Hello,

We build paint lines, and one customer's booth is too long for a spraying robot that stands still. We need a motorized linear guide axis, a floor track that carries the robot along the booth. With similar lines to follow, we expect to order sixty a year.

Robot and gear weigh up to 500 kg. As it swings it puts 1 kN m into its foot, which may not tilt by more than 0.5 mrad. The track must run at 1 m/s, reached within a second, over at least 4.5 m of programmed travel, and return to a taught place within 0.3 mm. If the control fails at full speed, the robot must be stopped without damage.

The site gives 8.5 m of length and 1.1 m of width, and the robot's foot may stand 350 mm above the floor at most. The floor falls by up to 15 mm, and we set M16 anchors. Nothing longer than 4.5 m gets round the corner into the booth, and the hoist there lifts 500 kg.

The robot's foot has four M16 screws on a 260 mm square and two 10 mm dowels, 260 mm apart, midway along opposite sides. A 20 mm power cable, a 13 mm signal cable and four 10 mm hoses (paint, solvent, two of air) travel with it. Our cabinet stands outside the booth and supplies the drive with 220 V; every line arrives at one end.

The booth is zone 2, gas group IIB, T3, with overspray everywhere. Paint and solvent lines may not share a closed space with electrical gear. Painters cross the track on foot, so where they tread it must bear 1 kN under a heel. It should run a month without being greased by hand.

We take it that you cut, weld, machine, fold and paint in house, and have the usual suppliers for castings, forgings, mouldings, extrusions, gears, bearings, drives and fasteners.

Regards

**Design reasoning**

**Room along the booth**

The length adds up from the travel. I want 4.5 m of programmed travel, 250 mm at each end in which a runaway can still stop, a carriage 1,050 mm long, and a buffer with its striking plate at each end, 86 mm each. The cable loop will need another 380 mm at the near end. That makes 6.6 m. I work in modules of 1,200 mm, so the bed becomes 7,200 mm. It can't come round the corner in one piece, so it is two welded sections of 3,600 mm. The profile rails come in lengths of 4,000 and 3,040 mm, with their joints staggered.

The load cases are 500 kg of robot on a carriage of about 200 kg, 1 kN m at the robot's foot, a heel of 1 kN, and a crash at 1 m/s with everything aboard.

Height decides the stack. Rails on top of two box beams, with a flat table across them, put the table's top 274 mm above the floor and the robot's face at 310 mm. Width decides where the cables go. The feet are 956 mm across. A cable trough beside the bed would add its own 206 mm and make 1,162 mm, which is too wide. The drag chain therefore runs between the rails, above the deck.

**A bed that stays straight**

Each beam is a steel tube, 152.4 x 101.6 x 4.76 mm, with feet every 745 mm. With 3.5 kN in the middle of such a span it bends by about 0.02 mm (FL³/48EI). Cast beds would need patterns that sixty tracks a year don't justify. Sawn tube, flat bar and cut plate, welded together, need only a fixture.

Welding pulls a frame out of true, so the rail and rack seats go on as plain bars. After straightening and stress relief, a portal mill cuts seats and joint flanges in one setting. A round dowel and a diamond pin locate the two sections, and four M12 bolts outside the beams hold them, where a spanner reaches. A section weighs about 340 kg, of which the two beams make 127, the rail seats 87 and the fixed deck 45. M20 screws in twenty feet level the bed. They can lift it by about 20 mm before their heads meet the nuts.

**Moving 700 kg**

A ball screw is the first thought for accuracy. At 40 mm lead it would turn at 1,500 rpm, but a 35 mm screw with 6 m free starts to whirl near 200 rpm. A rack has no such limit. I take a hardened helical rack, module 2, in six lengths of 1,000 mm and two of 600.

The pinion has 30 teeth and moves the carriage 200 mm a turn. With a 10:1 reducer, 3,000 rpm gives 1 m/s. The rotor counts as another 62 kg, so 1 m/s² takes 760 N, and I allow 110 N for seals and chain. A 1.5 kW servo motor with 4.8 N m gives 4.8 x 10 x 0.93 / 0.0318 = 1,400 N. The amplifier limits the peak to twice that, which puts 89 N m on a reducer rated for 100. Its output shaft needs taper rollers, because the pinion overhangs: I estimate 9 kN on the lower bearing at the peak, against a static rating of 39 kN.

An upright motor would stand in the robot's way, so I choose a right-angle reducer and lay the motor flat under a hood 218 mm high. The reducer's mount slides in slots, and two push screws set the backlash to between 0.025 and 0.1 mm.

Six size 30 ball blocks carry the table, four of them round the robot. These four lie 220 mm apart along the bed, so 1 kN m and the weight put about 4 kN on the worst one, against 47.3 kN. The table alone is too soft: an 18 mm plate, 340 mm wide and spanning 728 mm, would tilt by about 1.7 mrad (ML/12EI). A pad 36 mm thick bridges it nearly from block to block, and I estimate 0.25 mrad. Pad and table are reamed together for their dowels.

**When the control fails**

Soft limits come first, then two inductive switches, tripped by steel dogs 250 mm before the buffers. The drive stops in about 150 mm. The brake alone gives 8 x 10 / 0.0318 = 2.5 kN, which takes 150 mm, plus some 60 mm while it closes.

If both fail, the crash brings ½ x 700 x 1² = 350 J, and the rotor 31 J more. A pair of polyurethane buffers takes 500 J. Each end-plate ear then sees about 11 kN, 80 mm above the plate's wing. On a section 93 x 15.88 mm that is 225 MPa, so the end plates are S355. This leaves out a motor that still drives: at its peak of 2.8 kN it uses up the buffers' last 119 J in 43 mm. Before release I must check their stroke in such a crash, and take larger buffers if it is longer.

At the near end two strikers, reaching out 380 mm, meet the buffers early. Without them the chain's loop would run into the end plate.

**Keeping paint, people and current apart**

Bellows would gather wet paint in their folds. I use fixed covers of folded 4.76 mm sheet, held on posts from outside so that the table passes under them. The rest is left to the blocks' own wipers, and it isn't shown yet that they cope with drying paint.

Painters climbing across will tread on the covers too. A heel's 1 kN at the inner edge bends a length of about twice the cover's width: 1,000 x 71 / (142 x 4.76² / 6) = 132 MPa, where 1.9 mm sheet would see 830. The posts are 70 mm wide and 6.35 mm thick, and see 1,000 x 65 / (70 x 6.35² / 6) = 138 MPa; at 4.76 mm it would be 246, more than their steel's 235. At the track's ends the covers lie on cleats milled from bar, with a ledge 48 mm wide and 6.35 mm thick: 1,000 x 29 / (48 x 6.35² / 6) = 90 MPa. Midway between posts the inner edge sinks by about 4.5 mm, and 15 mm are free above the carriage's stop plates. The covers have no lip there, because in such thick sheet it would reach down to those plates.

The chain is 150 mm wide inside, with a lane for each line and the hoses between signals and power. It must carry its upper run by itself, because a shelf would stand in the carriage's path. At the far end that run is 49.4 links of 67 mm, or 3,311 mm. I buy a pre-cambered chain good for 3.5 m. From its fixed end almost to the sockets at the far end the lines lie under a steel duct that can be walked on.

The hoses never enter the hood. They dive through the table at the chain's end, slide through clamps beneath it, and rise behind the hood to unions on an open, plated stand. A new hose can be drawn in without undoing the clamps under the table. The robot's two sockets stand on a bracket of their own and rise through the hood's roof, so once the robot's plugs are pulled the hood lifts off after four screws, with no line attached. Motor, switches, lubricator and connectors are bought for zone 2, IIB, T3. Bed, table and socket stand each have an earth wire on bare or plated metal.

An electric lubricator feeds the six blocks, and a felt wheel that oils the rack.

**Putting it together**

The sections are joined and levelled, then the rails go down, the second parallel to the first within 0.05 mm. Blocks slide on from the end. Racks are set with a gauge across each joint and dowelled. The table arrives with its underside already fitted and is bolted to the blocks. Then come the drive, the chain with its lines, the hood, the end plates and the covers. The feet are anchored and grouted last.

**Against the brief**

- Load, speed and acceleration: met, 870 N needed and 1,400 N there.
- Travel: met, 5.1 m between the switches.
- Length: met, about 7.3 m. At the near buffer the chain's loop overhangs the bed by some 54 mm.
- Width: met, 956 mm.
- Robot's foot: met, 310 mm, or 325 mm where the floor is lowest.
- Longest piece and heaviest lift: met, 4.0 m and about 340 kg. The whole track is nearly 1.2 t.
- Tilt under 0.5 mrad and return within 0.3 mm: to be tested.
- Stopping after a fault without damage: to be tested. By calculation the brake alone leaves only about 35 mm before the buffers, whose own sum still lacks the motor's push.
- Heel of 1 kN: by calculation the duct reaches about 150 MPa, the rail covers 132, their posts 138 and the cleats at the track's ends 90. The 3 mm deck will spring by about 5 mm between its cross members and is to be tested. For the chain and the rims of its trough the strength under a heel has still to be worked out.
- Zone 2: to be tested. The electrical units are rated for it, but the motor's heat under its hood is not yet proved.
- Paint and solvent apart from electrical gear: met at the hood, missed under the duct, where the hoses lie beside the cables. Before release they need a channel of their own there, walled off from the cables on both sides; how it seals against the deck, and the room it takes from the lines, have to be worked out. The model still lacks this channel.
- Robot's screws and dowels, M16 anchors, 220 V, all lines at one end: met, with four M16 threads on a 260 mm square, two 10 mm dowel holes 260 mm apart, 18 mm anchor holes, a 220 V motor and one socket panel at the far end.
- A month without greasing: to be tested.
- Overspray on rails and rack: to be tested in a booth. If the wipers fail, the covers must close further.

Two more points stay open in the chain. Its free run is close to the 3.5 m limit, which holds for 2 kg of lines a metre; what ours weigh has to be added up before the chain is ordered. Its 125 mm radius is only about six times the power cable's diameter, so that cable must be a type made for it. The buyer has yet to be asked whether his is; if not, the radius must grow. A larger radius would lift the upper run and lengthen the arm that tows it.

design.py (build123d, millimetres) builds the pieces and their assembly, and ends with product, the parts list, where each made piece names the folder of its shop programs. Its other words: bodies: what moves as one, the first standing still; joins: how the copies of a body hold; joints: a tree, each at 0 in the pose drawn; stops: copies that meet at the end of a range; loops: pins that close a linkage; couples: gears, screws, belts and cables; cables: drawn only; order: each copy with the way it comes from, and how far; show: about six seconds of the product at work; carries: the load of its use; yearly: how many are made in a year; spec: the ratings, loads, sizes and flows of such a product; drives: what moves each axis; tools: tool points with their payload; unit: two parts of one bought reducer or screw; tolerances: datums, sizes and fits that matter, by piece. Part 1 of 4:

FILE: design.py
"""Floor track for a spraying robot: one linear axis, rack and pinion, two profile rails."""

import math

from build123d import *


# y runs along the bed from its near end; heights count from the underside of the beams.
BED_Z = 39  # underside of the beams above the floor
BED_L, SECTION_L, MODULE_L = 7200, 3600, 1200  # two bolted sections; rail seats and covers come in modules
RAIL_X = 364
CLEAR = {4: 4.5, 5: 5.5, 6: 6.6, 8: 9, 10: 11, 12: 14, 16: 17.5}  # clearance holes
PITCH = {4: 0.7, 5: 0.8, 6: 1, 8: 1.25, 10: 1.5, 12: 1.75, 16: 2, 20: 2.5}  # ISO 261 coarse
CORE = {4: 3.3, 5: 4.2, 6: 5, 8: 6.8, 10: 8.5, 12: 10.2, 16: 14, 20: 17.5}  # tap drills
THIN, SHEET, THICK, HEAVY = 1.9, 3.04, 4.76, 6.35  # stock sheet; every bend has one thickness as its inside radius
CLINCH = {4: 5.4, 5: 6.4}  # holes for self-clinching nuts
LEAD_IN, SLIP, GRIP = 0.5, 0.02, 0.02  # chamfer of a mouth; a dowel's play in the piece that lifts off, and its interference where it stays

# Welded frame
BEAM_W, BEAM_H, TUBE_WALL, TUBE_R = 101.6, 152.4, 4.76, 7
BEAM_IN = RAIL_X - BEAM_W / 2
FLANGE_T, FLANGE_PLATE = 35, 38.1  # faced after welding
BEAM_L = SECTION_L - 2 * FLANGE_T
CROSS_W, CROSS_H, CROSS_WALL, CROSS_TOP = 76.2, 50.8, 3.18, 88.9
HATCH_L = 310  # the short deck plates that are screwed on once the sections' ends are welded and faced
CROSS_Y = [HATCH_L + k * (SECTION_L - 2 * HATCH_L) / 4 for k in range(5)]
VENT_D = 6  # lets the air out of a closed tube
TIE_W, TIE_H = 31.75, 12.7
FOOT_IN, FOOT_OUT, FOOT_W, FOOT_HEEL, FOOT_T, FOOT_R = -34, 114, 110, 40, 19.05, 10  # about the beam's middle
LEVEL_AT, ANCHOR_AT, ANCHOR_D = (84, -25), (84, 27), 18  # M20 levelling screw; hole for the site's M16 anchor
PAD_D, PAD_H, PAD_CUP_D, PAD_CUP = 60, 10, 21, 2

# End plates and joint flanges
END_W, END_T, END_R = 900, 15.88, 7  # a crash at full speed and load puts 11 kN on each ear, 225 MPa
WING_H, SILL_H, EAR_H, EAR_IN, EAR_OUT = 140, 104, 270, 315, 408
FLANGE_HALF, FLANGE_WING_H = END_W / 2 - RAIL_X, 135
FLANGE_EYE_D, FLANGE_LIFT = 70, 3  # the eye opens the beam's end; the lower edge stands back for its weld
END_SCREW_Z = (20, 130)
JOINT_HOLES = [(65, 24), (65, 114)]  # about the beam's middle: all bolts between sections lie outside the beams, open to a spanner
JOINT_DOWEL_AT = (65, 70)
JOINT_DOWEL_D, JOINT_DOWEL_L, JOINT_DOWEL_DEEP, JOINT_PUNCH_D = 12, 40, 22, 8  # each stands on a shoulder, and is driven out from behind
BUFFER_Z, BUFFER_D, BUFFER_BASE, BUFFER_L, BUFFER_STUD_L = 220, 63, 13, 76, 40  # a pair takes 500 J

# Guides: profile rail size 30 with long blocks, ISO 12090-1
SEAT_W, SEAT_T, SEAT_IN, SEAT_Z = 76.2, 22.2, 323, 172
SEAT_OUT = SEAT_IN + SEAT_W
SEAT_BAR, RACK_SEAT_BAR = 25.4, 19.05  # welded on plain: 3 or more is milled off the tops, and about 6 off the floors
FOOT_CHAMFER = 1  # rails and racks clear the corner of their seats
RAIL_W, RAIL_H, RAIL_WAIST, RAIL_PITCH, RAIL_BORE, RAIL_SINK = 28, 26, 20.5, 80, 14, 12
RAIL_START, RAIL_LONG = 80, 4000  # the two lines have their joints staggered
RAIL_SHORT = BED_L - 2 * RAIL_START - RAIL_LONG
RAIL_TAP = 13
SEAT_HOLES = [(0, RAIL_PITCH * k) for k in range(-7, 8)]
BLOCK_W, BLOCK_H, BLOCK_L, BLOCK_BODY_L, BLOCK_GAP, BLOCK_TAP = 60, 45, 120.4, 93, 6, 10
BLOCK_HOLES = [(x, y) for x in (-20, 20) for y in (-30, 30)]
NIPPLE_D, NIPPLE_L, NIPPLE_Z, OIL_LINE_D = 9, 14, 35, 4

# Rack and pinion: module 2, 20 degrees, helix 19 31' 42", 200 mm a turn
MODULE, PRESSURE, HELIX, BACKLASH = 2, 20, 19.528, 0.08
TOOTH_PITCH = math.pi * MODULE / math.cos(math.radians(HELIX))
RACK_W, RACK_BACK, RACK_Z = 24, 308, 165
RACK_L, END_RACK_L = 1000, 600  # six whole racks, and one cut short at each end
RACK_HOLE_X, RACK_PITCH, RACK_DOWEL_Y, RACK_DOWEL_D = -8, 125, 31.7, 6  # from the rack's back and its end
RACK_SINK = 7
RACK_SEAT_W, RACK_SEAT_T = 41.275, 16
SEAT_BEVEL = 6  # filled by the weld between rack seat and rail seat, which so lies below the milled tops
PITCH_X = RACK_BACK - RACK_W + MODULE
PINION_TEETH, PINION_FACE, PINION_L, PINION_HUB_D, PINION_ROOT_R, PINION_Z = 30, 22, 37, 44, 1.5, RACK_Z + 1
SHAFT_D, KEY_W, KEY_L, KEYWAY_TO, KEYSEAT_AT = 22, 6, 28, 13.8, 7.5  # DIN 6885 A
RETAINER_D, RETAINER_T = 31, 4
FELT_TEETH, FELT_BORE, FELT_Y = 18, 12, 120
PINION_R, FELT_R = (teeth * TOOTH_PITCH / math.tau for teeth in (PINION_TEETH, FELT_TEETH))
DRIVE_X, FELT_X = PITCH_X - PINION_R, PITCH_X - FELT_R

# Rail covers
COVER_IN, COVER_OUT, COVER_Z, COVER_WALL, COVER_GAP = 337, 410.5, 266, 93, 0.5  # trodden on: 1 kN at the inner edge gives 132 MPa
COVER_SCREW_X, COVER_SCREW_Y, EAR_SCREW_Z = (362, 386), 22, 250
COVER_MID = sum(COVER_SCREW_X) / 2
POST_W, POST_IN, POST_FOOT, POST_SCREW_Z, POST_TAP = 70, 348, 155, 165, 12
CLEAT_W, CLEAT_L, CLEAT_H, CLEAT_LEG = 48, 38.1, 19.05, 9.525

# Deck. The treads of the checker plate are embossed, not rolled
TREAD_L, TREAD_W, TREAD_H, TREAD_STEP, TREAD_EDGE = 22, 3.5, 1, 20, 20
DIMPLE_D, DIMPLE_ROOM = 14, 26
DECK_W, HATCH_W, WALK_L = 2 * BEAM_IN, 624, (SECTION_L - 2 * HATCH_L) / 2  # stitch welded all round; drawn without its root gap
DECK_Z = CROSS_TOP + SHEET + TREAD_H
HATCH_GAP, NOTCH_W, NOTCH_L = 0.5, 12, 95
HATCH_SCREW_X, HATCH_SCREW_Y = 260, (15, 286)

# Chain trough: two angles with flared rims
CHAIN_X = 67
GUIDE_T, GUIDE_L, GUIDE_HALF, GUIDE_FOOT, GUIDE_WALL, GUIDE_RIM, GUIDE_FLARE = 3.42, 1620, 103, 36, 62, 24, 30
GUIDE_HOLES, GUIDE_SINK_D = [(-22, y) for y in (-767, 0, 767)], 11.2  # ISO 10642 M5
GUIDE_SCREWS = [(CHAIN_X + side * (GUIDE_HALF + x), GUIDE_L * (k + 0.5) + y) for side in (-1, 1) for k in (0, 1) for x, y in GUIDE_HOLES]

# Drag chain, 45 x 150 inside, bend radius 125
LINK_P, LINK_H, LINK_W, LINK_IN_W, LINK_IN_H, LINK_BAR, LINK_WEB, LINK_PIN_D = 67, 64, 182, 150, 45, 28, 46, 20
LINK_PLAY, LINK_TURN, BEND_PINS = 0.4, 30, 6
# The chain is moulded with camber, and is drawn as its load straightens it. Worn to LINK_BACK, its longest free run of 3311 sags 71, with 203 of room
LINK_BACK, LINK_STOP = 0.2, 31  # degrees at which a link meets its stops: backward, and at the bend radius
CATCH_IN, CATCH_OUT, CATCH_ARC, CATCH_H = 14, 26, 30, 5  # the stop lugs, two in each lap
CHAIN_Y, LOWER_LINKS, UPPER_LINKS = 3310, 19, 37
CHAIN_Z = DECK_Z + GUIDE_T + LINK_H / 2
CHAIN_END_L, CHAIN_END_FLOOR = 95, 8
CHAIN_END_HOLES = [(x, y) for x in (-55, 55) for y in (45, 70)]
# Each line's diameter, its lane in the chain, its x at the duct's far end, and x and z of its socket there; the hoses part signals from power
LINES = {"encoder": (8, -67, -118, (-75, 82)), "robot signal": (13, -51, -148, (-150, 38)), "switches": (7, -35, -100, (-28, 82)),
         "paint": (10, -21, -76, (-76, 34)), "solvent": (10, -7, -38, (-38, 34)), "spray air": (10, 7, 0, (0, 34)), "pilot air": (10, 20, 38, (38, 34)),
         "motor": (12, 35, 60, (28, 82)), "robot power": (20, 55, 130, (135, 38)), "earth": (6, 71.5, 149, (228, 85))}
SEPARATOR_T, SEPARATOR_L, SEPARATOR_X = 2, 12, (-60, -41.5, -28.5, -14.5, -0.5, 13.5, 27.5, 43, 67)  # keep each line in its lane
HOSES, ROBOT_CABLES = ("paint", "solvent", "spray air", "pilot air"), ("robot signal", "robot power")

# Cable duct from the chain's fixed end to the sockets at the far end
DUCT_X, DUCT_W, DUCT_H, DUCT_Y, DUCT_L = -4, 326, 50, 3420, 1820
DUCT_T = 2.66  # it is walked on: 1 kN under a heel gives 150 MPa
DUCT_SCREW_X, STRAP_SCREW_Y, SADDLE_Y = (-110, 110), 30, (3700, 6975)
DUCT_JOINT = DUCT_Y + DUCT_L
DUCT_HOLES = [(x, y) for x in DUCT_SCREW_X for y in (STRAP_SCREW_Y, *(abs(at - DUCT_JOINT) for at in SADDLE_Y))]  # from the joint
STRAP_W, STRAP_L = 280, 110
DUCT_END, MOUTH_Z, MOUTH_L = DUCT_JOINT + DUCT_L, 32, 20  # where foam grips the lines as they leave the duct
SADDLE_W, SADDLE_L, SADDLE_PLAY = 420, 200, 0.5
SADDLE_HOLES = [(x, y) for x in (-192, 192) for y in (-30, 30)]
PANEL_Y, PANEL_X, PANEL_W, PANEL_H, PANEL_FOOT = 7180, 5, 490, 106, 45
PANEL_HOLES = [(PANEL_X + x, -28) for x in (-210, 0, 210)]
PANEL_AT = {name: line[3] for name, line in LINES.items()}
UNION_HOLE, SMALL_SOCKET_HOLE, M23_HOLE = 16.5, 16.5, 20.5  # panel holes
# Heavy-duty connectors, size 10 B with 42 poles and size 24 B with 24, so that neither takes the other's plug: screw spacing, columns and rows of contacts
HAN = {"robot signal": (83, 7, 6), "robot power": (130, 12, 2)}
HAN_W, HAN_H, HAN_FLANGE, HAN_LEVER, HAN_SHELL, HAN_GLAND = 43, 29, 4, 22, 36, 20
HAN_CUT = {name: (span - 18, 35) for name, (span, _, _) in HAN.items()}
HAN_HOLES = {name: [(x, y) for x in (-span / 2, span / 2) for y in (-16, 16)] for name, (span, _, _) in HAN.items()}

# Carriage: y counts from the table's near edge, heights from its top
TABLE_Y, TABLE_W, TABLE_L, TABLE_T, TABLE_R = 4400, 790, 1050, 18, 5
TABLE_Z = SEAT_Z + BLOCK_H + TABLE_T
BLOCK_Y, DRIVE_Y = (140, 735, 955), 480  # four of the six blocks lie round the robot
TABLE_SLOT_AT, TABLE_SLOT = (-117, 205), (66, 20)
TABLE_SINK_D, TABLE_SINK = 14, 10.5
STRIKER_W, STRIKER_REACH, STRIKER_LAP, STRIKER_TONGUE, STRIKER_HOLES = 25.4, 380, 55, 11, (15, 40)  # keep the chain's loop off the end plate
STOP_W, STOP_H, STOP_T, STOP_Z, STOP_HOLES, STOP_TAP = 63.5, 44, 9.525, -11, (-6.5, 6.5), 9  # the plates that meet the buffers
TRAVEL = [BUFFER_L + STOP_T + STRIKER_REACH - TABLE_Y, BED_L - BUFFER_L - STOP_T - TABLE_L - TABLE_Y]
ROBOT_Y, ROBOT_HALF, ROBOT_PAD_W, ROBOT_PAD_L, ROBOT_PAD_H, ROBOT_PAD_R, ROBOT_WAY_D = 865, 130, 660, 340, 36, 10, 200
ROBOT_FEET = [(x, y) for x in (-ROBOT_HALF, ROBOT_HALF) for y in (-ROBOT_HALF, ROBOT_HALF)]  # M16
ROBOT_PAD_HOLES = [(i * x, j * y) for i in (-1, 1) for j in (-1, 1) for x, y in ((306, 50), (306, 150), (185, 150))]  # M12
ROBOT_PAD_SINK_D, ROBOT_PAD_SINK, TABLE_WINDOW, TABLE_WINDOW_R = 20, 13, (560, 260), 25
ROBOT_DOWELS, PAD_DOWELS, ROBOT_DOWEL_D = [(-ROBOT_HALF, 0), (ROBOT_HALF, 0)], [(-306, 0), (306, 0)], 10
ZERO_AT, ZERO_D, ZERO_L, ZERO_T = (-302, 560), 10, 50, 15.875  # a mastering pin drops through the table into a block on the bed at travel 0
MOUNT_W, MOUNT_L, MOUNT_T, MOUNT_BOSS_L, MOUNT_R = 116, 190, 22, 116, 8
MOUNT_POCKET, MOUNT_POCKET_R, MOUNT_FLOOR, MOUNT_SINK_D, MOUNT_SINK = 98, 10, 16, 11, 6.5
MOUNT_SLOTS, MOUNT_SLIDE = [(x, y) for x in (-35, 35) for y in (-78, 78)], 3
ADJUSTERS = [(175, DRIVE_Y + y) for y in (-80, 80)]  # one on each side of the motor, open to a spanner from above
ADJUSTER_W, ADJUSTER_L, ADJUSTER_H, ADJUSTER_SCREW_Z = 19.05, 44, 25.4, 17
ADJUSTER_HOLES = [(0, -14), (0, 14)]
GUARD_X, GUARD_W, GUARD_HALF, GUARD_L, GUARD_H, GUARD_SKIRT = 242, 70, 62, 230, 68, 20
GUARD_HOLES = [(x, y) for x in (-20, 20) for y in (-102, 102)]
AXLE_AF, AXLE_STUD_L, AXLE_NECK_D, AXLE_NECK_L, AXLE_PORT_Z, AXLE_OIL_D = 22.225, 37, 9.4, 4, -18, 2
AXLE_END = PINION_Z - 0.3 - SEAT_Z - BLOCK_H
AXLE_SHOULDER = AXLE_END + PINION_FACE + 0.6
AXLE_JOURNAL_D, AXLE_TAP, AXLE_DRILLED, AXLE_PORT_TAP, AXLE_OIL_Z = FELT_BORE - 0.1, 13, 37, 8, AXLE_END + 16
SHIELD_IN, SHIELD_W, SHIELD_L, SHIELD_H, SHIELD_FOOT, SHIELD_WAY_D = 238, 39, 52, 60, 26, 12  # guard of the felt wheel
SHIELD_HOLES = [(-16, -15), (-16, 15)]
SWITCH_Y, SWITCH_Z, SWITCH_X, SWITCH_GAP = (40, 625), 125, 272, 3  # M18 x 1
HANGER_W, HANGER_FOOT, HANGER_H, HANGER_HOLE = 50, 42, 110, 18.5
HANGER_HOLES = [(-27, -11), (-27, 11)]
DOG_Y, DOG_L, DOG_W, DOG_T = 610, 300, 38.1, 12.7  # trips 250 before the buffers; fully loaded, the drive stops in 150 and the brake alone in 215
DOG_SCREWS, DOG_SCREW_Z, DOG_EDGE, DOG_SLIDE, DOG_SINK_D, DOG_SINK = (-90, 90), 107, 8, 15, 9.5, 6.5
CABLE_HOLE_AT, OIL_HOLE_AT, PUMP_HOLE_AT, WAY_D = (-110, 375), (-212, 170), (-252, 375), 24
MANIFOLD_AT, MANIFOLD_HOLES = (-180, 260), [(-62, 0), (62, 0)]
MANIFOLD_PORTS, MANIFOLD_L, MANIFOLD_W, MANIFOLD_H = (-42, -14, 14, 42), 140, 24, 16
# The clips under the table: x, y, and the side that the line lies on
CLIPS = {"felt": (100, 168, 90), "right front": (100, 200, 90), "near switch": (100, 328, 90), "far switch": (100, 408, 90),
         "right middle": (100, 508, 90), "right rear": (100, 562, 270), "left middle": (-234, 560, 0), "left rear": (-182, 560, 180)}
CLIP_AT, CLIP_REACH = [clip[:2] for clip in CLIPS.values()], 12
BOX_AT, BOX_SIZE, BOX_HOLES, BOX_PORTS = (-20, 375), (80, 48, 36), [(-25, 0), (25, 0)], (-16, 0, 16)  # sensor distributor
EARTH_AT, EARTH_SPOT_D, EARTH_SPOT = [(80, 345), (-130, 470)], 40, 0.3  # spot faces, masked and left bare under the lugs
ARM_Y, ARM_FOOT, ARM_TOP = 218, 48, 68
ARM_HOLES = [(x, 30) for x in (-72, -52, 52, 72)]

# The hoses never enter the hood: they dive through the table at the chain's end, and rise behind the hood to unions in the open
HOSE_WAY_AT, HOSE_WAY_L, HOSE_UNDER = (CHAIN_X, 256), 62, -48
HOSE_STAND_Y, HOSE_STAND_W, HOSE_STAND_HALF, HOSE_STAND_H, HOSE_STAND_REACH = 638, 40, 172, 208, 212
HOSE_STAND_HOLES = [(x, y) for x in (-200, 200) for y in (-10, 10)]
UNION_X = dict(zip(HOSES, (-150, -30, 100, 136)))
# Under the table each hose slides in a pipe clamp, DIN 3015-1 size 1, that holds it clear of the trough's rim: the screw's x, and the side that the hose lies on
CLAMP_Y, CLAMPS = 462, dict(zip(HOSES, ((-46, 225), (20, 205), (76, 355), (124, 165))))
CLAMP_W, CLAMP_L, CLAMP_H, CLAMP_BORE, CLAMP_REACH, CLAMP_HEEL, CLAMP_SINK = 28, 30, 27, 12, 10, 8, 6

# Hood over the motor. No line is fast to it: the robot's sockets rise through its roof from a stand, and the cables enter through a plate in its front
HOOD_W, HOOD_H, HOOD_FRONT, HOOD_BACK, HOOD_LEAN, HOOD_FOOT, HOOD_GAP = 380, 218, 300, 590, 15, 26, 1
HOOD_TOP_Y = HOOD_FRONT + HOOD_H * math.tan(math.radians(HOOD_LEAN))
HOOD_HOLES = [(x, y) for x in (-165, 175) for y in (HOOD_FRONT - 16, HOOD_BACK + 16)]
SLOT_X, SLOT_H, SLOT_FIRST, SLOT_STEP, SLOT_L = -160, 18, 36, 40, (133, 133, 133, 133, 210)  # measured up the front
GRILLE_AT, GRILLE_D, GRILLE_STEP = (108, 198), 6, 10
WINDOW_W, WINDOW_H, WINDOW_PLATE_W, WINDOW_PLATE_H = 156, 34, 174, 174  # an M23 plug passes
WINDOW_PLATE_HOLES = [(CHAIN_X + x, HOOD_FRONT - 16) for x in (-52, 52)]
HOOD_SOCKET_Y, HOOD_SOCKETS = 505, {"robot signal": -100, "robot power": 42}
ROOF_WAY_AT, ROOF_WAY = (-17, 494), (268, 76)
SHELF_W, SHELF_FRONT, SHELF_WALL, SHELF_FOOT, SHELF_Z = 296, 445, 541, 43, HOOD_H - HOOD_GAP  # the sockets' stand
SHELF_HOLES, SHELF_EARTH = [(x, SHELF_WALL + 27) for x in (-140, -35, 70)], (EARTH_AT[1][0], 60)
NECK_WAYS = ((104, 126), (180, 30))  # width and height: over the reducer's neck and the push screws
CAP_OUT, CAP_HALF, CAP_H, CAP_SKIRT = 306, 101, 132, MOUNT_T + 2
CAP_SLOT_AT, CAP_SLOT = (277, 52), (42, 10)
CAP_HOLES = [(x, DRIVE_Y + y) for x in (208, 292) for y in (-CAP_HALF - 16, CAP_HALF + 16)]

# Lubricator
PUMP_X, PUMP_Y, PUMP_Z, PUMP_W, PUMP_H, PUMP_TOP = -342, 197, 43, 100, 106, 100
PUMP_PORTS = {"oil": (-27, 17), "supply": (28, 82)}
STAND_IN, STAND_OUT, STAND_FOOT, STAND_H = -255, -330, 55, 160
STAND_HOLES, PUMP_HOLES = [(-314, 36), (-271, 36)], [(x, z) for x in (-35, 35) for z in (20, 86)]

# Right-angle planetary reducer, size 90, and servo motor, size 110
REDUCER_W, REDUCER_PILOT, REDUCER_CIRCLE, REDUCER_REACH, REDUCER_ELBOW, REDUCER_NECK_D = 90, 80, 100, 48, 95, 70
REDUCER_Z = PINION_Z + 1 + REDUCER_REACH - TABLE_Z
RATIO, SUN_D, PLANET_D = 10, 8, 32
TAPER_D, TAPER_W, TAPER_Z = 55, 14, (0, 16)  # the output shaft's taper roller bearings, back to back on a rib of the case
CIRCLIP_T, CIRCLIP_GROOVE, CIRCLIP_SLOT, CIRCLIP_Z = 1.5, 33, 1.6, -1.55  # DIN 471 35
MOTOR_W, MOTOR_PILOT, MOTOR_CIRCLE, MOTOR_SHAFT_D, MOTOR_CASE_L, MOTOR_L = 110, 95, 130, 19, 182, 225
HUB_SCREW_AT, HUB_ACCESS_D = (14, -4, 74), 10  # the screw that clamps the motor shaft, and the hole that reaches it
MOTOR_SOCKETS, MOTOR_SOCKET_UP = {"motor": (95, 23), "encoder": (197, 17)}, 71  # from the flange, and thread: M23 and M17

ON, UNDER = (Align.CENTER, Align.CENTER, Align.MIN), (Align.CENTER, Align.CENTER, Align.MAX)


def square(circle):
    """Four holes on a bolt circle, on its diagonals."""
    return [(x * circle / math.sqrt(8), y * circle / math.sqrt(8)) for x in (-1, 1) for y in (-1, 1)]


def about(centres, holes):
    """A hole pattern repeated about each centre."""
    return [(cx + x, cy + y) for cx, cy in centres for x, y in holes]


def chain_pins():
    """Each pin of the chain from its fixed end: y, z, and the heading of the link that starts there."""
    y, z, heading, pins = CHAIN_Y, CHAIN_Z, 180, []
    for k in range(LOWER_LINKS + BEND_PINS + UPPER_LINKS):
        heading -= bend_at(k)
        pins.append((y, z, heading))
        y, z = y + LINK_P * math.cos(math.radians(heading)), z + LINK_P * math.sin(math.radians(heading))
    return pins


def bend_at(pin, rolled=0):
    """The angle at a pin after the loop has rolled so many links toward the near end."""
    return LINK_TURN if 0 <= pin - LOWER_LINKS - rolled < BEND_PINS else 0


PINS = chain_pins()
TOW_Y, TOW_Z = PINS[-1][0] - TABLE_Y, PINS[-1][1] - TABLE_Z  # the chain's last pin, on the carriage
ARM_H = TOW_Z - LINK_H / 2
ARM_BOLTS = about([(0, TOW_Y - ARM_Y)], CHAIN_END_HOLES)
HOOD_FACE = Plane((0, HOOD_FRONT, 0), (1, 0, 0), (0, -math.cos(math.radians(HOOD_LEAN)), math.sin(math.radians(HOOD_LEAN))))
WINDOW_AT = (CHAIN_X, TOW_Z / math.cos(math.radians(HOOD_LEAN)))
DOG_HOLES = [end * (SECTION_L / 2 - DOG_Y) + y for end in (-1, 1) for y in DOG_SCREWS]
BLOCKS = [(x, y) for x in (-RAIL_X, RAIL_X) for y in BLOCK_Y]
TABLE_SUNK = about(BLOCKS, BLOCK_HOLES) + [(x, y) for x in (-RAIL_X, RAIL_X) for y in STRIKER_HOLES]
STAND_Y = PUMP_Y + PUMP_W / 2
TABLE_TAPS = {
    5: HOOD_HOLES + CAP_HOLES + WINDOW_PLATE_HOLES + SHELF_HOLES + CLIP_AT + about([MANIFOLD_AT], MANIFOLD_HOLES) + about([BOX_AT], BOX_HOLES)
    + about([(GUARD_X, DRIVE_Y)], GUARD_HOLES) + about([(SHIELD_IN, FELT_Y)], SHIELD_HOLES) + about([(0, HOSE_STAND_Y)], HOSE_STAND_HOLES),
    6: about([(SWITCH_X, y) for y in SWITCH_Y], HANGER_HOLES) + about(ADJUSTERS, ADJUSTER_HOLES) + [(x, CLAMP_Y) for x, _ in CLAMPS.values()],
    8: about([(CHAIN_X, ARM_Y)], ARM_HOLES) + about([(0, STAND_Y)], STAND_HOLES) + EARTH_AT,
    10: about([(DRIVE_X, DRIVE_Y)], MOUNT_SLOTS),
    12: about([(0, ROBOT_Y)], ROBOT_PAD_HOLES)}
TABLE_WAYS = [CABLE_HOLE_AT, OIL_HOLE_AT, PUMP_HOLE_AT, *[(x, HOSE_STAND_Y) for x in UNION_X.values()]]
EDGE_TAPS = [(side * RAIL_X + x, TABLE_L, STOP_Z) for side in (-1, 1) for x in STOP_HOLES]
STRIKER_TAPS = [(x, -STRIKER_REACH, TABLE_T + STOP_Z) for x in STOP_HOLES]
TABLE_DOWELS = about([(0, ROBOT_Y)], PAD_DOWELS)
HATCH_Y = [0, SECTION_L - HATCH_L, SECTION_L, BED_L - HATCH_L]
WALK_Y = [start + HATCH_L + k * WALK_L for start in (0, SECTION_L) for k in (0, 1)]
ANCHOR_SCREWS = about([(CHAIN_X, CHAIN_Y)], CHAIN_END_HOLES)
SADDLE_SCREWS = about([(DUCT_X, y) for y in SADDLE_Y], SADDLE_HOLES)
PANEL_SCREWS = about([(0, PANEL_Y)], PANEL_HOLES)


def deck_nuts(starts, length):
    """The holes for M5 clinch nuts that a deck plate needs to serve at each of these places."""
    return [(x, y - start) for start in starts for x, y in GUIDE_SCREWS + ANCHOR_SCREWS + SADDLE_SCREWS + PANEL_SCREWS if 0 < y - start < length]


def rack_holes(length):
    return [(RACK_HOLE_X, length / 2 - RACK_PITCH * (k + 0.5)) for k in range(round(length / RACK_PITCH))]


def rack_dowels(length):
    return [(RACK_HOLE_X, length / 2 - y) for y in (RACK_DOWEL_Y, RACK_L - RACK_DOWEL_Y) if y < length]


def strip_holes(length):
    return [(-RACK_W / 2, k * (length / 2 - RACK_PITCH)) for k in (-1, 0, 1)]


def hatch_holes(index):
    return [(x, HATCH_L - y if index % 2 else y) for x in (-HATCH_SCREW_X, HATCH_SCREW_X) for y in HATCH_SCREW_Y]


# ---------------------------------------------------------------- shared features

def folded(line, t):
    """The section of a folded sheet: the metal lies to the left of the line."""
    skin = [Vector(p) for p in line]
    ways = [(b - a).normalized() for a, b in zip(skin, skin[1:])]
    left = [Vector(-w.Y, w.X) for w in ways]
    other = [p + (a + b) * (t / (1 + a.dot(b))) for p, a, b in zip(skin, left[:1] + left, left + left[-1:])]
    with BuildSketch() as section:
        Polygon(*skin, *other[::-1], align=None)
        for k in range(1, len(skin) - 1):
            radii = (2 * t, t) if ways[k - 1].cross(ways[k]).Z > 0 else (t, 2 * t)
            for corner, radius in zip((skin[k], other[k]), radii):
                fillet(section.vertices().sort_by_distance(corner)[0], radius)
    return section.sketch


def blind_thread(d, depth):
    """A blind tapped hole down from z = 0; its core hole goes two pitches deeper."""
    with BuildPart() as hole:
        Cylinder(d / 2, depth, align=UNDER)
        Cylinder(CORE[d] / 2, depth + 2 * PITCH[d], align=UNDER)
    return hole.part


def turned(steps, bore=0):
    """A round part along z from its steps: diameter, from, to."""
    with BuildPart() as part:
        with BuildSketch(Plane.XZ):
            for d, low, high in steps:
                with Locations((bore / 2, low)):
                    Rectangle((d - bore) / 2, high - low, align=Align.MIN)
        revolve(axis=Axis.Z)
    return part.part


def twist(teeth, height):
    """Degrees by which a left-hand helical tooth turns over a height."""
    return -height * math.tan(math.radians(HELIX)) / (teeth * TOOTH_PITCH) * 360


def helical_gear(teeth, backlash):
    """Left-hand involute teeth; at z = 0 one points along +x."""
    radius = teeth * TOOTH_PITCH / math.tau
    base = radius * math.cos(math.atan(math.tan(math.radians(PRESSURE)) / math.cos(math.radians(HELIX))))
    root, tip = radius - 1.25 * MODULE, radius + MODULE

    def involute(r):
        angle = math.acos(min(base / r, 1))
        return math.tan(angle) - angle

    def point(r, tooth, side):
        angle = tooth * math.tau / teeth + side * ((TOOTH_PITCH / 2 - backlash) / (2 * radius) + involute(radius) - involute(r))
        return r * math.cos(angle), r * math.sin(angle)

    with BuildSketch() as section:
        with BuildLine():
            for k in range(teeth):
                for side in (-1, 1):
                    Line(point(root, k, side), point(base, k, side))
                    Spline(*[point(base + (tip - base) * i / 5, k, side) for i in range(6)])
                ThreePointArc(point(tip, k, -1), point(tip, k, 0), point(tip, k, 1))
                ThreePointArc(point(root, k, 1), point(root, k + 0.5, 0), point(root, k + 1, -1))
        make_face()
    return Solid.extrude_linear_with_rotation(section.face(), (0, 0, 0), (0, 0, PINION_FACE), twist(teeth, PINION_FACE))


def tread_places(length, holes, nuts):
    """x, y and angle of the checker plate's treads, which keep clear of its holes."""
    across, rows = int((HATCH_W / 2 - TREAD_EDGE) // TREAD_STEP), int((length - 2 * TREAD_EDGE) // TREAD_STEP) + 1
    first = (length - (rows - 1) * TREAD_STEP) / 2
    grid = [(i * TREAD_STEP, first + j * TREAD_STEP, 45 if j % 2 else 135) for j in range(rows) for i in range(-across, across + 1) if (i + j) % 2 == 0]
    return [p for p in grid if all(math.dist(p[:2], hole) > DIMPLE_ROOM for hole in [*holes, *nuts])]


def checker_plate(outline, length, holes, nuts):
    with BuildPart() as tread:
        with BuildSketch():
            Rectangle(TREAD_L + 2 * TREAD_H, TREAD_W + 2 * TREAD_H)
        extrude(amount=TREAD_H, taper=45)
    with BuildPart() as plate:
        extrude(outline, amount=SHEET)
        for z, mode in ((SHEET, Mode.ADD), (0, Mode.SUBTRACT)):
            with Locations(*[(x, y, z) for x, y in nuts]):
                Cone(DIMPLE_D / 2 + TREAD_H, DIMPLE_D / 2, TREAD_H, align=ON, mode=mode)
        with Locations(*nuts):
            Hole(CLINCH[5] / 2)
        for hole in holes:
            with Locations(hole):
                Hole(CLEAR[5] / 2)
    # The tread is patterned over both broad faces
    foot, *crown = tread.faces().sort_by(Axis.Z)
    *faces, first, second = plate.faces().sort_by(SortBy.AREA)
    for broad in (first, second):
        pattern = [Location((x, y, broad.center().Z), (0, 0, angle)) for x, y, angle in tread_places(length, holes, nuts)]
        faces.append(Face(broad.outer_wire(), [*broad.inner_wires(), *(place * foot.outer_wire() for place in pattern)]))
        faces += [place * face for place in pattern for face in crown]
    return Solid(Shell(faces))


# ---------------------------------------------------------------- the bed

def make_side_beam():
    with BuildPart() as beam:
        with BuildSketch(Plane.XZ):
            RectangleRounded(BEAM_W, BEAM_H, TUBE_R)
            RectangleRounded(BEAM_W - 2 * TUBE_WALL, BEAM_H - 2 * TUBE_WALL, TUBE_R - TUBE_WALL, mode=Mode.SUBTRACT)
        extrude(amount=BEAM_L / 2, both=True)
        with Locations(Plane.YZ.offset(BEAM_W / 2)):  # for the dogs; they also vent the tube
            with Locations(*[(y, DOG_SCREW_Z - BEAM_H / 2) for y in DOG_HOLES]):
                Hole(5 / 2, 2 * TUBE_WALL)
    return beam.part


CROSS_TAPS = [(x, HATCH_SCREW_Y[1] - HATCH_L) for x in (-HATCH_SCREW_X, HATCH_SCREW_X)]


def make_cross_member():
    with BuildPart() as member:
        with BuildSketch(Plane.YZ):
            RectangleRounded(CROSS_W, CROSS_H, TUBE_R)
            RectangleRounded(CROSS_W - 2 * CROSS_WALL, CROSS_H - 2 * CROSS_WALL, TUBE_R - CROSS_WALL, mode=Mode.SUBTRACT)
        extrude(amount=BEAM_IN, both=True)
        with Locations((0, 0, CROSS_H / 2)):
            Hole(VENT_D / 2, 2 * CROSS_WALL)
            with Locations(*CROSS_TAPS):
                Hole(5 / 2, 2 * CROSS_WALL)
    return member.part


TIE_L = 2 * (RAIL_X - FLANGE_HALF)
TIE_TAPS = [(x, HATCH_SCREW_Y[0] - FLANGE_T / 2) for x in (-HATCH_SCREW_X, HATCH_SCREW_X)]


def make_end_tie():
    with BuildPart() as tie:
        Box(TIE_L, TIE_W, TIE_H, align=UNDER)
        with Locations(*TIE_TAPS):
            Hole(5 / 2)
    return tie.part


def flange_plate():
    with BuildPart() as flange:
        with BuildSketch():
            Polygon((-BEAM_W / 2, FLANGE_LIFT), (FLANGE_HALF, FLANGE_LIFT), (FLANGE_HALF, FLANGE_WING_H), (BEAM_W / 2, FLANGE_WING_H), (BEAM_W / 2, BEAM_H),
                    (-BEAM_W / 2, BEAM_H), (-BEAM_W / 2, CROSS_TOP), (-FLANGE_HALF, CROSS_TOP), (-FLANGE_HALF, CROSS_TOP - 2 * TIE_H), align=None)
            with Locations((0, sum(END_SCREW_Z) / 2)):
                Circle(FLANGE_EYE_D / 2, mode=Mode.SUBTRACT)
        extrude(amount=FLANGE_T / 2, both=True)
        with Locations(*[(0, z) for z in END_SCREW_Z]):
            Hole(16 / 2)
        with Locations(*JOINT_HOLES):
            Hole(CLEAR[12] / 2)
    return flange.part


def make_joint_flange():  # its face at +z is milled square to the seats; a dowel is pressed into it
    with BuildPart() as flange:
        add(flange_plate())
        with Locations((*JOINT_DOWEL_AT, FLANGE_T / 2)):
            CounterSinkHole((JOINT_DOWEL_D - GRIP) / 2, JOINT_DOWEL_D / 2 + LEAD_IN, JOINT_DOWEL_DEEP, 90)
            Hole(JOINT_PUNCH_D / 2)
    return flange.part


def make_mating_flange():  # its face at -z is milled square to the seats; it slides onto the other section's dowel
    with BuildPart() as flange:
        add(flange_plate())
        with Locations(Location((*JOINT_DOWEL_AT, -FLANGE_T / 2), (180, 0, 0))):
            CounterSinkHole((JOINT_DOWEL_D + SLIP) / 2, JOINT_DOWEL_D / 2 + 2 * LEAD_IN, counter_sink_angle=90)
    return flange.part


def make_foot_plate():
    with BuildPart() as foot:
        with BuildSketch() as outline:
            side = [(FOOT_IN, FOOT_HEEL / 2), (BEAM_W / 2, FOOT_W / 2), (FOOT_OUT, FOOT_W / 2)]
            Polygon(*[(x, -y) for x, y in side], *side[::-1], align=None)
            fillet(outline.vertices(), FOOT_R)
        extrude(amount=-FOOT_T)
        with Locations(LEVEL_AT):
            Hole(20 / 2)
        with Locations(ANCHOR_AT):
            Hole(ANCHOR_D / 2)
    return foot.part


def make_levelling_pad():
    with BuildPart() as pad:
        Cylinder(PAD_D / 2, PAD_H, align=ON)
        chamfer(pad.edges().sort_by(Axis.Z)[-1], 2 * LEAD_IN)
        with Locations((0, 0, PAD_H)):
            Hole(PAD_CUP_D / 2, PAD_CUP)
    return pad.part


POST_HOLES = [(end * (MODULE_L / 2 - COVER_SCREW_Y), POST_SCREW_Z - BEAM_H) for end in (-1, 1)]


def seat_step(length):
    """What is cut from a seat: the corner between floor and shoulder lies on the y axis."""
    with BuildPart() as step:
        Box(SEAT_W, length, SEAT_T, align=(Align.MAX, Align.CENTER, Align.MIN))
    return step.part


def make_rail_seat():
    # A plain bar; a portal mill cuts all seats and flanges of a straightened and stress-relieved section in one setting
    with BuildPart() as seat:
        with Locations((SEAT_IN - RAIL_X, 0)):
            Box(SEAT_W, MODULE_L, SEAT_T, align=(Align.MIN, Align.CENTER, Align.MIN))
        with Locations((0, 0, SEAT_Z - BEAM_H)):
            with Locations((RAIL_W / 2, 0)):  # leaves the shoulder that the rail is pressed against
                add(seat_step(MODULE_L), mode=Mode.SUBTRACT)
            with Locations(*SEAT_HOLES):
                add(blind_thread(8, RAIL_TAP), mode=Mode.SUBTRACT)
        with Locations(Plane.YZ.offset(SEAT_OUT - RAIL_X)):
            with Locations(*POST_HOLES):
                add(blind_thread(6, POST_TAP), mode=Mode.SUBTRACT)
    return seat.part


def rack_seat(length):
    with BuildPart() as seat:
        with Locations((SEAT_IN - RACK_BACK, 0)):
            Box(RACK_SEAT_W, length, RACK_SEAT_T, align=(Align.MAX, Align.CENTER, Align.MIN))
        chamfer(seat.edges().filter_by(Axis.Y).group_by(Axis.Z)[-1].sort_by(Axis.X)[-1], SEAT_BEVEL)
        with Locations((0, 0, RACK_Z - BEAM_H)):  # leaves the shoulder behind the rack
            add(seat_step(length), mode=Mode.SUBTRACT)
        with Locations(*rack_holes(length)):
            Hole(6 / 2)
        with Locations(*rack_dowels(length)):
            Hole((RACK_DOWEL_D - GRIP) / 2)
    return seat.part


def make_rack_seat():
    return rack_seat(RACK_L)


def make_end_rack_seat():
    return rack_seat(END_RACK_L)


ZERO_HOLE = (SEAT_IN + ZERO_AT[0], 0)


def make_zero_block():
    with BuildPart() as block:
        Box(RACK_SEAT_W, ZERO_L, ZERO_T, align=(Align.MIN, Align.CENTER, Align.MIN))
        with Locations((*ZERO_HOLE, ZERO_T)):
            CounterSinkHole(ZERO_D / 2, ZERO_D / 2 + 2 * LEAD_IN, counter_sink_angle=90)  # H7
    return block.part


EAR_HOLES = [(side * x, EAR_SCREW_Z) for side in (-1, 1) for x in COVER_SCREW_X]


def make_end_plate():
    with BuildPart() as plate:
        with BuildSketch() as outline:
            Polygon((0, 0), (END_W / 2, 0), (END_W / 2, WING_H), (EAR_OUT, WING_H), (EAR_OUT, EAR_H), (EAR_IN, EAR_H), (EAR_IN, SILL_H), (0, SILL_H), align=None)
            fillet(outline.vertices().group_by(Axis.Y)[-1] + outline.vertices().group_by(Axis.X)[-1], END_R)
            with Locations((RAIL_X, 0)):
                with Locations(*[(0, z) for z in END_SCREW_Z]):
                    Circle(CLEAR[16] / 2, mode=Mode.SUBTRACT)
                with Locations((0, BUFFER_Z), JOINT_DOWEL_AT):
                    Circle(CLEAR[12] / 2, mode=Mode.SUBTRACT)
            mirror(about=Plane.YZ)
        extrude(amount=END_T)
        with Locations(*EAR_HOLES):
            Hole(CLEAR[5] / 2)
    return plate.part


COVER_HOLES = [(x - RAIL_X, end * (MODULE_L / 2 - COVER_SCREW_Y)) for x in COVER_SCREW_X for end in (-1, 1)]


def make_rail_cover():
    inner, outer = COVER_IN - RAIL_X, COVER_OUT - RAIL_X
    with BuildPart() as cover:
        with BuildSketch(Plane.XZ):
            add(folded([(outer, -COVER_WALL), (outer, 0), (inner, 0)], THICK))
        extrude(amount=(MODULE_L - COVER_GAP) / 2, both=True)
        with Locations(*COVER_HOLES):
            Hole(CLEAR[5] / 2)
    return cover.part


POST_H = COVER_Z - THICK - POST_FOOT
POST_TAPS = [(x - SEAT_OUT, y) for x in COVER_SCREW_X for y in (-COVER_SCREW_Y, COVER_SCREW_Y)]


def make_cover_post():
    with BuildPart() as post:
        with BuildSketch(Plane.XZ):
            add(folded([(HEAVY, 0), (HEAVY, POST_H), (POST_IN - SEAT_OUT, POST_H)], HEAVY))
        extrude(amount=POST_W / 2, both=True)
        with Locations(*POST_TAPS):
            Hole(5 / 2)
        with Locations(Plane.YZ):
            with Locations(*[(y, POST_SCREW_Z - POST_FOOT) for y in (-COVER_SCREW_Y, COVER_SCREW_Y)]):
                Hole(CLEAR[6] / 2)
    return post.part


CLEAT_TAPS = [(x - COVER_MID, COVER_SCREW_Y) for x in COVER_SCREW_X]
CLEAT_HOLES = [(x - COVER_MID, EAR_SCREW_Z - COVER_Z + THICK) for x in COVER_SCREW_X]


def make_cover_cleat():  # behind each ear; its ledge clears the buffer
    with BuildPart() as cleat:
        with BuildSketch(Plane.YZ):
            Polygon((0, -CLEAT_H), (CLEAT_LEG, -CLEAT_H), (CLEAT_LEG, -HEAVY), (CLEAT_L, -HEAVY), (CLEAT_L, 0), (0, 0), align=None)
        extrude(amount=CLEAT_W / 2, both=True)
        with Locations(*CLEAT_TAPS):
            Hole(5 / 2)
        with Locations(Plane.XZ):
            with Locations(*CLEAT_HOLES):
                Hole(5 / 2)
    return cleat.part


def rack_strip(length):  # keeps overspray off the rack's teeth and screws
    with BuildPart() as strip:
        Box(RACK_W, length - COVER_GAP, THIN, align=(Align.MAX, Align.CENTER, Align.MIN))
        with Locations(*strip_holes(length)):
            Hole(CLEAR[4] / 2)
    return strip.part


def make_rack_strip():
    return rack_strip(RACK_L)


def make_end_rack_strip():
    return rack_strip(END_RACK_L)


def make_walk_plate():
    with BuildSketch() as outline:
        Rectangle(DECK_W, WALK_L, align=(Align.CENTER, Align.MIN))
    return checker_plate(outline.sketch, WALK_L, [], deck_nuts(WALK_Y, WALK_L))


def hatch_outline(index):
    """A short deck plate, notched at the section's end to clear the flanges' welds."""
    with BuildSketch() as outline:
        with Locations((0, HATCH_L / 2)):
            Rectangle(HATCH_W, HATCH_L - 2 * HATCH_GAP)
        with Locations(*[(x, HATCH_L * (index % 2)) for x in (-HATCH_W / 2, HATCH_W / 2)]):
            Rectangle(2 * NOTCH_W, 2 * NOTCH_L, mode=Mode.SUBTRACT)
    return outline.sketch


def hatch(index):
    return checker_plate(hatch_outline(index), HATCH_L, hatch_holes(index), deck_nuts([HATCH_Y[index]], HATCH_L))


def make_near_hatch():
    return hatch(0)


def make_chain_hatch():
    return hatch(1)


def make_duct_hatch():
    return hatch(2)


def make_far_hatch():
    return hatch(3)


def make_chain_guide():
    rim = Vector(0, GUIDE_WALL) + Vector(0, GUIDE_RIM).rotate(Axis.Z, -GUIDE_FLARE)
    with BuildPart() as guide:
        with BuildSketch(Plane.XZ):
            add(folded([(-GUIDE_FOOT, 0), (0, 0), (0, GUIDE_WALL), rim], GUIDE_T))
        extrude(amount=(GUIDE_L - COVER_GAP) / 2, both=True)
        with Locations(*[(x, y, GUIDE_T) for x, y in GUIDE_HOLES]):
            CounterSinkHole(CLEAR[5] / 2, GUIDE_SINK_D / 2, counter_sink_angle=90)
    return guide.part


def make_cable_duct():
    with BuildPart() as duct:
        with BuildSketch(Plane.XZ):
            add(folded([(DUCT_W / 2, 0), (DUCT_W / 2, DUCT_H), (-DUCT_W / 2, DUCT_H), (-DUCT_W / 2, 0)], DUCT_T))
        extrude(amount=-DUCT_L)
        with Locations(*DUCT_HOLES):
            Hole(CLINCH[4] / 2)
    return duct.part


STRAP_HOLES = [(x, y) for x in DUCT_SCREW_X for y in (-STRAP_SCREW_Y, STRAP_SCREW_Y)]


def make_duct_strap():
    with BuildPart() as strap:
        with BuildSketch():
            RectangleRounded(STRAP_W, STRAP_L, END_R)
        extrude(amount=THIN)
        with Locations(*STRAP_HOLES):
            Hole(CLEAR[4] / 2)
    return strap.part


def hat(half, height, reach, t):
    """A hat section from its inside width and height, with feet out to reach."""
    return folded([(-reach, 0), (-half, 0), (-half, height), (half, height), (half, 0), (reach, 0)], t)


def make_duct_saddle():
    with BuildPart() as saddle:
        with BuildSketch(Plane.XZ):
            add(hat(DUCT_W / 2 + SADDLE_PLAY, DUCT_H, SADDLE_W / 2, THIN))
        extrude(amount=SADDLE_L / 2, both=True)
        with Locations(*SADDLE_HOLES):
            Hole(CLEAR[5] / 2)
        with Locations(*[(x, 0) for x in DUCT_SCREW_X]):
            Hole(CLEAR[4] / 2)
    return saddle.part


PANEL_EARTH, PANEL_BOND = PANEL_AT["earth"], (-218, 85)  # the studs that earth the carriage and the bed


def han_way(name):
    """The cut-out for a heavy-duty connector, and the holes for its clinch nuts."""
    with BuildSketch() as way:
        RectangleRounded(*HAN_CUT[name], THIN)
        with Locations(*HAN_HOLES[name]):
            Circle(CLINCH[4] / 2)
    return way.sketch


def make_socket_panel():
    with BuildPart() as panel:
        with BuildSketch(Plane.YZ.offset(PANEL_X)):
            add(folded([(-PANEL_FOOT, 0), (0, 0), (0, PANEL_H)], THIN))
        extrude(amount=PANEL_W / 2, both=True)
        with Locations(*PANEL_HOLES):
            Hole(CLEAR[5] / 2)
        with BuildSketch(Plane.XZ):
            for names, d in ((HOSES, UNION_HOLE), (("switches", "encoder"), SMALL_SOCKET_HOLE), (("motor",), M23_HOLE)):
                with Locations(*[PANEL_AT[name] for name in names]):
                    Circle(d / 2)
            for name in ROBOT_CABLES:
                with Locations(PANEL_AT[name]):
                    add(han_way(name))
            with Locations(PANEL_EARTH, PANEL_BOND):
                Circle(CLEAR[8] / 2)
        extrude(amount=THIN, mode=Mode.SUBTRACT)
    return panel.part


def make_limit_dog():
    with BuildPart() as dog:
        with Locations((0, DOG_W / 2 - DOG_EDGE)):
            Box(DOG_L, DOG_W, DOG_T, align=UNDER)
        for width, depth in ((CLEAR[5], DOG_T), (DOG_SINK_D, DOG_SINK)):
            with BuildSketch():
                with Locations(*[(x, 0) for x in DOG_SCREWS]):
                    SlotCenterToCenter(2 * DOG_SLIDE, width)
            extrude(amount=-depth, mode=Mode.SUBTRACT)
    return dog.part


# ---------------------------------------------------------------- the carriage

def make_table():
    with BuildPart() as table:
        with BuildSketch():
            RectangleRounded(TABLE_W, TABLE_L, TABLE_R, align=(Align.CENTER, Align.MIN))
            with Locations((DRIVE_X, DRIVE_Y)):
                RectangleRounded(MOUNT_W + 2 * MOUNT_SLIDE + 4, MOUNT_BOSS_L + 2 * TABLE_R, TABLE_R, mode=Mode.SUBTRACT)
            with Locations((0, ROBOT_Y)):
                RectangleRounded(*TABLE_WINDOW, TABLE_WINDOW_R, mode=Mode.SUBTRACT)
            with Locations(*TABLE_WAYS):
                Circle(WAY_D / 2, mode=Mode.SUBTRACT)
            for at, size in ((HOSE_WAY_AT, (HOSE_WAY_L, WAY_D)), (TABLE_SLOT_AT, TABLE_SLOT)):
                with Locations(at):
                    SlotOverall(*size, mode=Mode.SUBTRACT)
        extrude(amount=-TABLE_T)
        with Locations(*TABLE_SUNK):
            CounterBoreHole(CLEAR[8] / 2, TABLE_SINK_D / 2, TABLE_SINK)
        for d, holes in TABLE_TAPS.items():
            with Locations(*holes):
                Hole(d / 2)
        with Locations(*TABLE_DOWELS):
            Hole((ROBOT_DOWEL_D - GRIP) / 2)
        with Locations(ZERO_AT):
            Hole(ZERO_D / 2)  # H7
        with Locations(*EARTH_AT):
            Hole(EARTH_SPOT_D / 2, EARTH_SPOT)
        with Locations((FELT_X, FELT_Y)):  # its play sets the felt against the rack
            Hole(CLEAR[12] / 2)
        with Locations(*[Plane(at, z_dir=(0, 1, 0)) for at in EDGE_TAPS]):
            add(blind_thread(5, STOP_TAP), mode=Mode.SUBTRACT)
    return table.part


def make_striker():  # its shoulder bears on the table's edge
    with BuildPart() as striker:
        with Locations((0, -STRIKER_REACH, -STRIKER_TONGUE)):
            Box(STRIKER_W, STRIKER_REACH + STRIKER_LAP, STRIKER_W, align=(Align.CENTER, Align.MIN, Align.MIN))
        Box(STRIKER_W, STRIKER_LAP, STRIKER_W, align=(Align.CENTER, Align.MIN, Align.MIN), mode=Mode.SUBTRACT)
        with Locations(*[(0, y) for y in STRIKER_HOLES]):
            Hole(8 / 2)
        with Locations(*[Plane(at, z_dir=(0, -1, 0)) for at in STRIKER_TAPS]):
            add(blind_thread(5, STOP_TAP), mode=Mode.SUBTRACT)
    return striker.part


def make_stop_plate():  # spreads a crash over most of the buffer's face
    with BuildPart() as plate:
        Box(STOP_W, STOP_H, STOP_T, align=ON)
        with Locations(*[(x, 0, STOP_T) for x in STOP_HOLES]):
            CounterSinkHole(CLEAR[5] / 2, GUIDE_SINK_D / 2, counter_sink_angle=90)
    return plate.part

def make_robot_pad():  # four M16 and two dowel holes for the robot's foot
    with BuildPart() as pad:
        with BuildSketch():
            RectangleRounded(ROBOT_PAD_W, ROBOT_PAD_L, ROBOT_PAD_R)
            Circle(ROBOT_WAY_D / 2, mode=Mode.SUBTRACT)
        extrude(amount=-ROBOT_PAD_H)
        with Locations(*ROBOT_FEET):
            Hole(16 / 2)
        with Locations(*ROBOT_PAD_HOLES):
            CounterBoreHole(CLEAR[12] / 2, ROBOT_PAD_SINK_D / 2, ROBOT_PAD_SINK)
        with Locations(*ROBOT_DOWELS):
            CounterSinkHole(ROBOT_DOWEL_D / 2, ROBOT_DOWEL_D / 2 + LEAD_IN, counter_sink_angle=90)  # H7
        with Locations(*[Location((x, y, -ROBOT_PAD_H), (180, 0, 0)) for x, y in PAD_DOWELS]):
            CounterSinkHole((ROBOT_DOWEL_D + SLIP) / 2, ROBOT_DOWEL_D / 2 + LEAD_IN, counter_sink_angle=90)
    return pad.part


MOUNT_UNDER = REDUCER_Z - MOUNT_FLOOR


def make_reducer_mount():  # sinks the reducer through the table, and slides to set the mesh
    with BuildPart() as mount:
        with BuildSketch():
            RectangleRounded(MOUNT_W, MOUNT_L, MOUNT_R)
            with Locations(*MOUNT_SLOTS):
                SlotCenterToCenter(2 * MOUNT_SLIDE, CLEAR[10], mode=Mode.SUBTRACT)
        extrude(amount=MOUNT_T)
        Box(MOUNT_W, MOUNT_BOSS_L, -MOUNT_UNDER, align=UNDER)
        with BuildSketch(Plane.XY.offset(REDUCER_Z)):
            RectangleRounded(MOUNT_POCKET, MOUNT_POCKET, MOUNT_POCKET_R)
        extrude(amount=MOUNT_T - REDUCER_Z, mode=Mode.SUBTRACT)
        with Locations((0, 0, REDUCER_Z)):
            CounterSinkHole(REDUCER_PILOT / 2, REDUCER_PILOT / 2 + LEAD_IN, counter_sink_angle=90)  # H7
        with Locations(Location((0, 0, MOUNT_UNDER), (180, 0, 0))):
            with Locations(*square(REDUCER_CIRCLE)):
                CounterBoreHole(CLEAR[6] / 2, MOUNT_SINK_D / 2, MOUNT_SINK)
    return mount.part


def make_mesh_adjuster():
    with BuildPart() as block:
        Box(ADJUSTER_W, ADJUSTER_L, ADJUSTER_H, align=ON)
        with Locations(*ADJUSTER_HOLES):
            Hole(CLEAR[6] / 2)
        with Locations(Plane.YZ):
            with Locations((0, ADJUSTER_SCREW_Z)):
                Hole(8 / 2)
    return block.part


def make_pinion():
    # The flanks stay as hobbed and hardened, not ground
    with BuildPart() as pinion:
        add(helical_gear(PINION_TEETH, BACKLASH))
        with Locations((0, 0, PINION_FACE)):
            Cylinder(PINION_HUB_D / 2, PINION_L - PINION_FACE, align=ON)
        root = pinion.edges().filter_by(GeomType.CIRCLE).filter_by(lambda edge: edge.is_closed).sort_by(Axis.Z)[0]
        fillet(root, PINION_ROOT_R)
        chamfer(pinion.edges().sort_by(Axis.Z)[-1], 2 * LEAD_IN)
        with Locations((0, 0, PINION_L)):
            CounterSinkHole(SHAFT_D / 2, SHAFT_D / 2 + LEAD_IN, counter_sink_angle=90)
        Box(KEYWAY_TO, KEY_W, PINION_L, align=(Align.MIN, Align.CENTER, Align.MIN), mode=Mode.SUBTRACT)
    return pinion.part


def make_pinion_retainer():
    with BuildPart() as ring:
        Cylinder(RETAINER_D / 2, RETAINER_T, align=ON)
        chamfer(ring.edges().sort_by(Axis.Z)[-1], LEAD_IN)
        Hole(CLEAR[8] / 2)
    return ring.part


def make_felt_axle():  # oil enters at the side of the hexagon and leaves inside the felt wheel
    with BuildPart() as axle:
        add(turned([(AXLE_JOURNAL_D, AXLE_END, 0), (AXLE_NECK_D, 0, AXLE_NECK_L), (12, AXLE_NECK_L, AXLE_STUD_L)]))
        chamfer(axle.edges().sort_by(Axis.Z)[-1], 2 * LEAD_IN)
        chamfer(axle.edges().sort_by(Axis.Z)[0], LEAD_IN)
        with BuildSketch():
            RegularPolygon(AXLE_AF / 2, 6, major_radius=False)
        extrude(amount=AXLE_SHOULDER)
        with Locations((0, 0, AXLE_END)):
            Hole(6 / 2, AXLE_TAP)
            Hole(CORE[6] / 2, AXLE_DRILLED)
        with Locations(Plane.XZ):
            with Locations((0, AXLE_OIL_Z)):
                Hole(AXLE_OIL_D / 2)
        with Locations(Plane((0, AXLE_AF / 2, AXLE_PORT_Z), z_dir=(0, 1, 0))):
            add(blind_thread(5, AXLE_PORT_TAP), mode=Mode.SUBTRACT)
    return axle.part


def make_pinion_guard():
    with BuildPart() as guard:
        with BuildSketch(Plane.YZ):
            add(hat(GUARD_HALF, GUARD_H, GUARD_L / 2, THIN))
        extrude(amount=GUARD_W / 2, both=True)
        with Locations(*GUARD_HOLES):
            Hole(CLEAR[5] / 2)
    return guard.part


def hat_cheek(half, height):
    """The sheet that shuts one end of a folded section."""
    with BuildPart() as cheek:
        with BuildSketch():
            RectangleRounded(2 * half, height, THIN, align=(Align.CENTER, Align.MIN))
        extrude(amount=THIN)
    return cheek.part


def make_guard_cheek():
    return hat_cheek(GUARD_HALF, GUARD_H - GUARD_SKIRT)


def make_felt_guard():
    with BuildPart() as guard:
        with BuildSketch(Plane.XZ):
            add(folded([(SHIELD_W, -SHIELD_H), (0, -SHIELD_H), (0, 0), (-SHIELD_FOOT, 0)], THIN))
        extrude(amount=SHIELD_L / 2, both=True)
        with Locations(*SHIELD_HOLES):
            Hole(CLEAR[5] / 2)
        with Locations(Plane.YZ):
            with Locations((0, AXLE_PORT_Z)):
                Hole(SHIELD_WAY_D / 2)
    return guard.part


def make_felt_cheek():
    return hat_cheek(SHIELD_W / 2, SHIELD_H - COVER_GAP)


def make_switch_hanger():
    with BuildPart() as hanger:
        with BuildSketch(Plane.XZ):
            add(folded([(0, -HANGER_H), (0, 0), (-HANGER_FOOT, 0)], THICK))
        extrude(amount=HANGER_W / 2, both=True)
        with Locations(*HANGER_HOLES):
            Hole(CLEAR[6] / 2)
        with Locations(Plane.YZ):
            with Locations((0, SWITCH_Z - TABLE_Z + TABLE_T)):
                Hole(HANGER_HOLE / 2)
    return hanger.part


def make_chain_arm():
    with BuildPart() as arm:
        with BuildSketch(Plane.YZ):
            add(folded([(-ARM_TOP, ARM_H - THICK), (0, ARM_H - THICK), (0, 0), (ARM_FOOT, 0)], THICK))
        extrude(amount=LINK_W / 2, both=True)
        with BuildSketch():
            with Locations((0, ARM_FOOT)):
                RectangleRounded(HOSE_WAY_L + 2 * THICK, 2 * (WAY_D + THIN), THICK)
        extrude(amount=THICK, mode=Mode.SUBTRACT)
        with Locations(*ARM_HOLES):
            Hole(CLEAR[8] / 2)
        with Locations(*ARM_BOLTS):
            Hole(CLEAR[5] / 2)
    return arm.part


def make_pump_stand():
    with BuildPart() as stand:
        with BuildSketch(Plane.YZ.offset(STAND_IN)):
            add(folded([(0, STAND_H), (0, 0), (STAND_FOOT, 0)], HEAVY))
        extrude(amount=PUMP_X - PUMP_W / 2 - STAND_IN)
        with Locations((STAND_OUT, 0)):  # clears the rail cover
            Box(PUMP_W, STAND_FOOT, PUMP_Z, align=(Align.MAX, Align.MIN, Align.MIN), mode=Mode.SUBTRACT)
        with Locations(*STAND_HOLES):
            Hole(CLEAR[8] / 2)
        with Locations(Plane.XZ):
            with Locations(*about([(PUMP_X, PUMP_Z)], PUMP_HOLES)):
                Hole(CLEAR[6] / 2)
    return stand.part


HOOD_LINE = [(HOOD_FRONT, 0), (HOOD_TOP_Y, HOOD_H), (HOOD_BACK, HOOD_H), (HOOD_BACK, 0)]
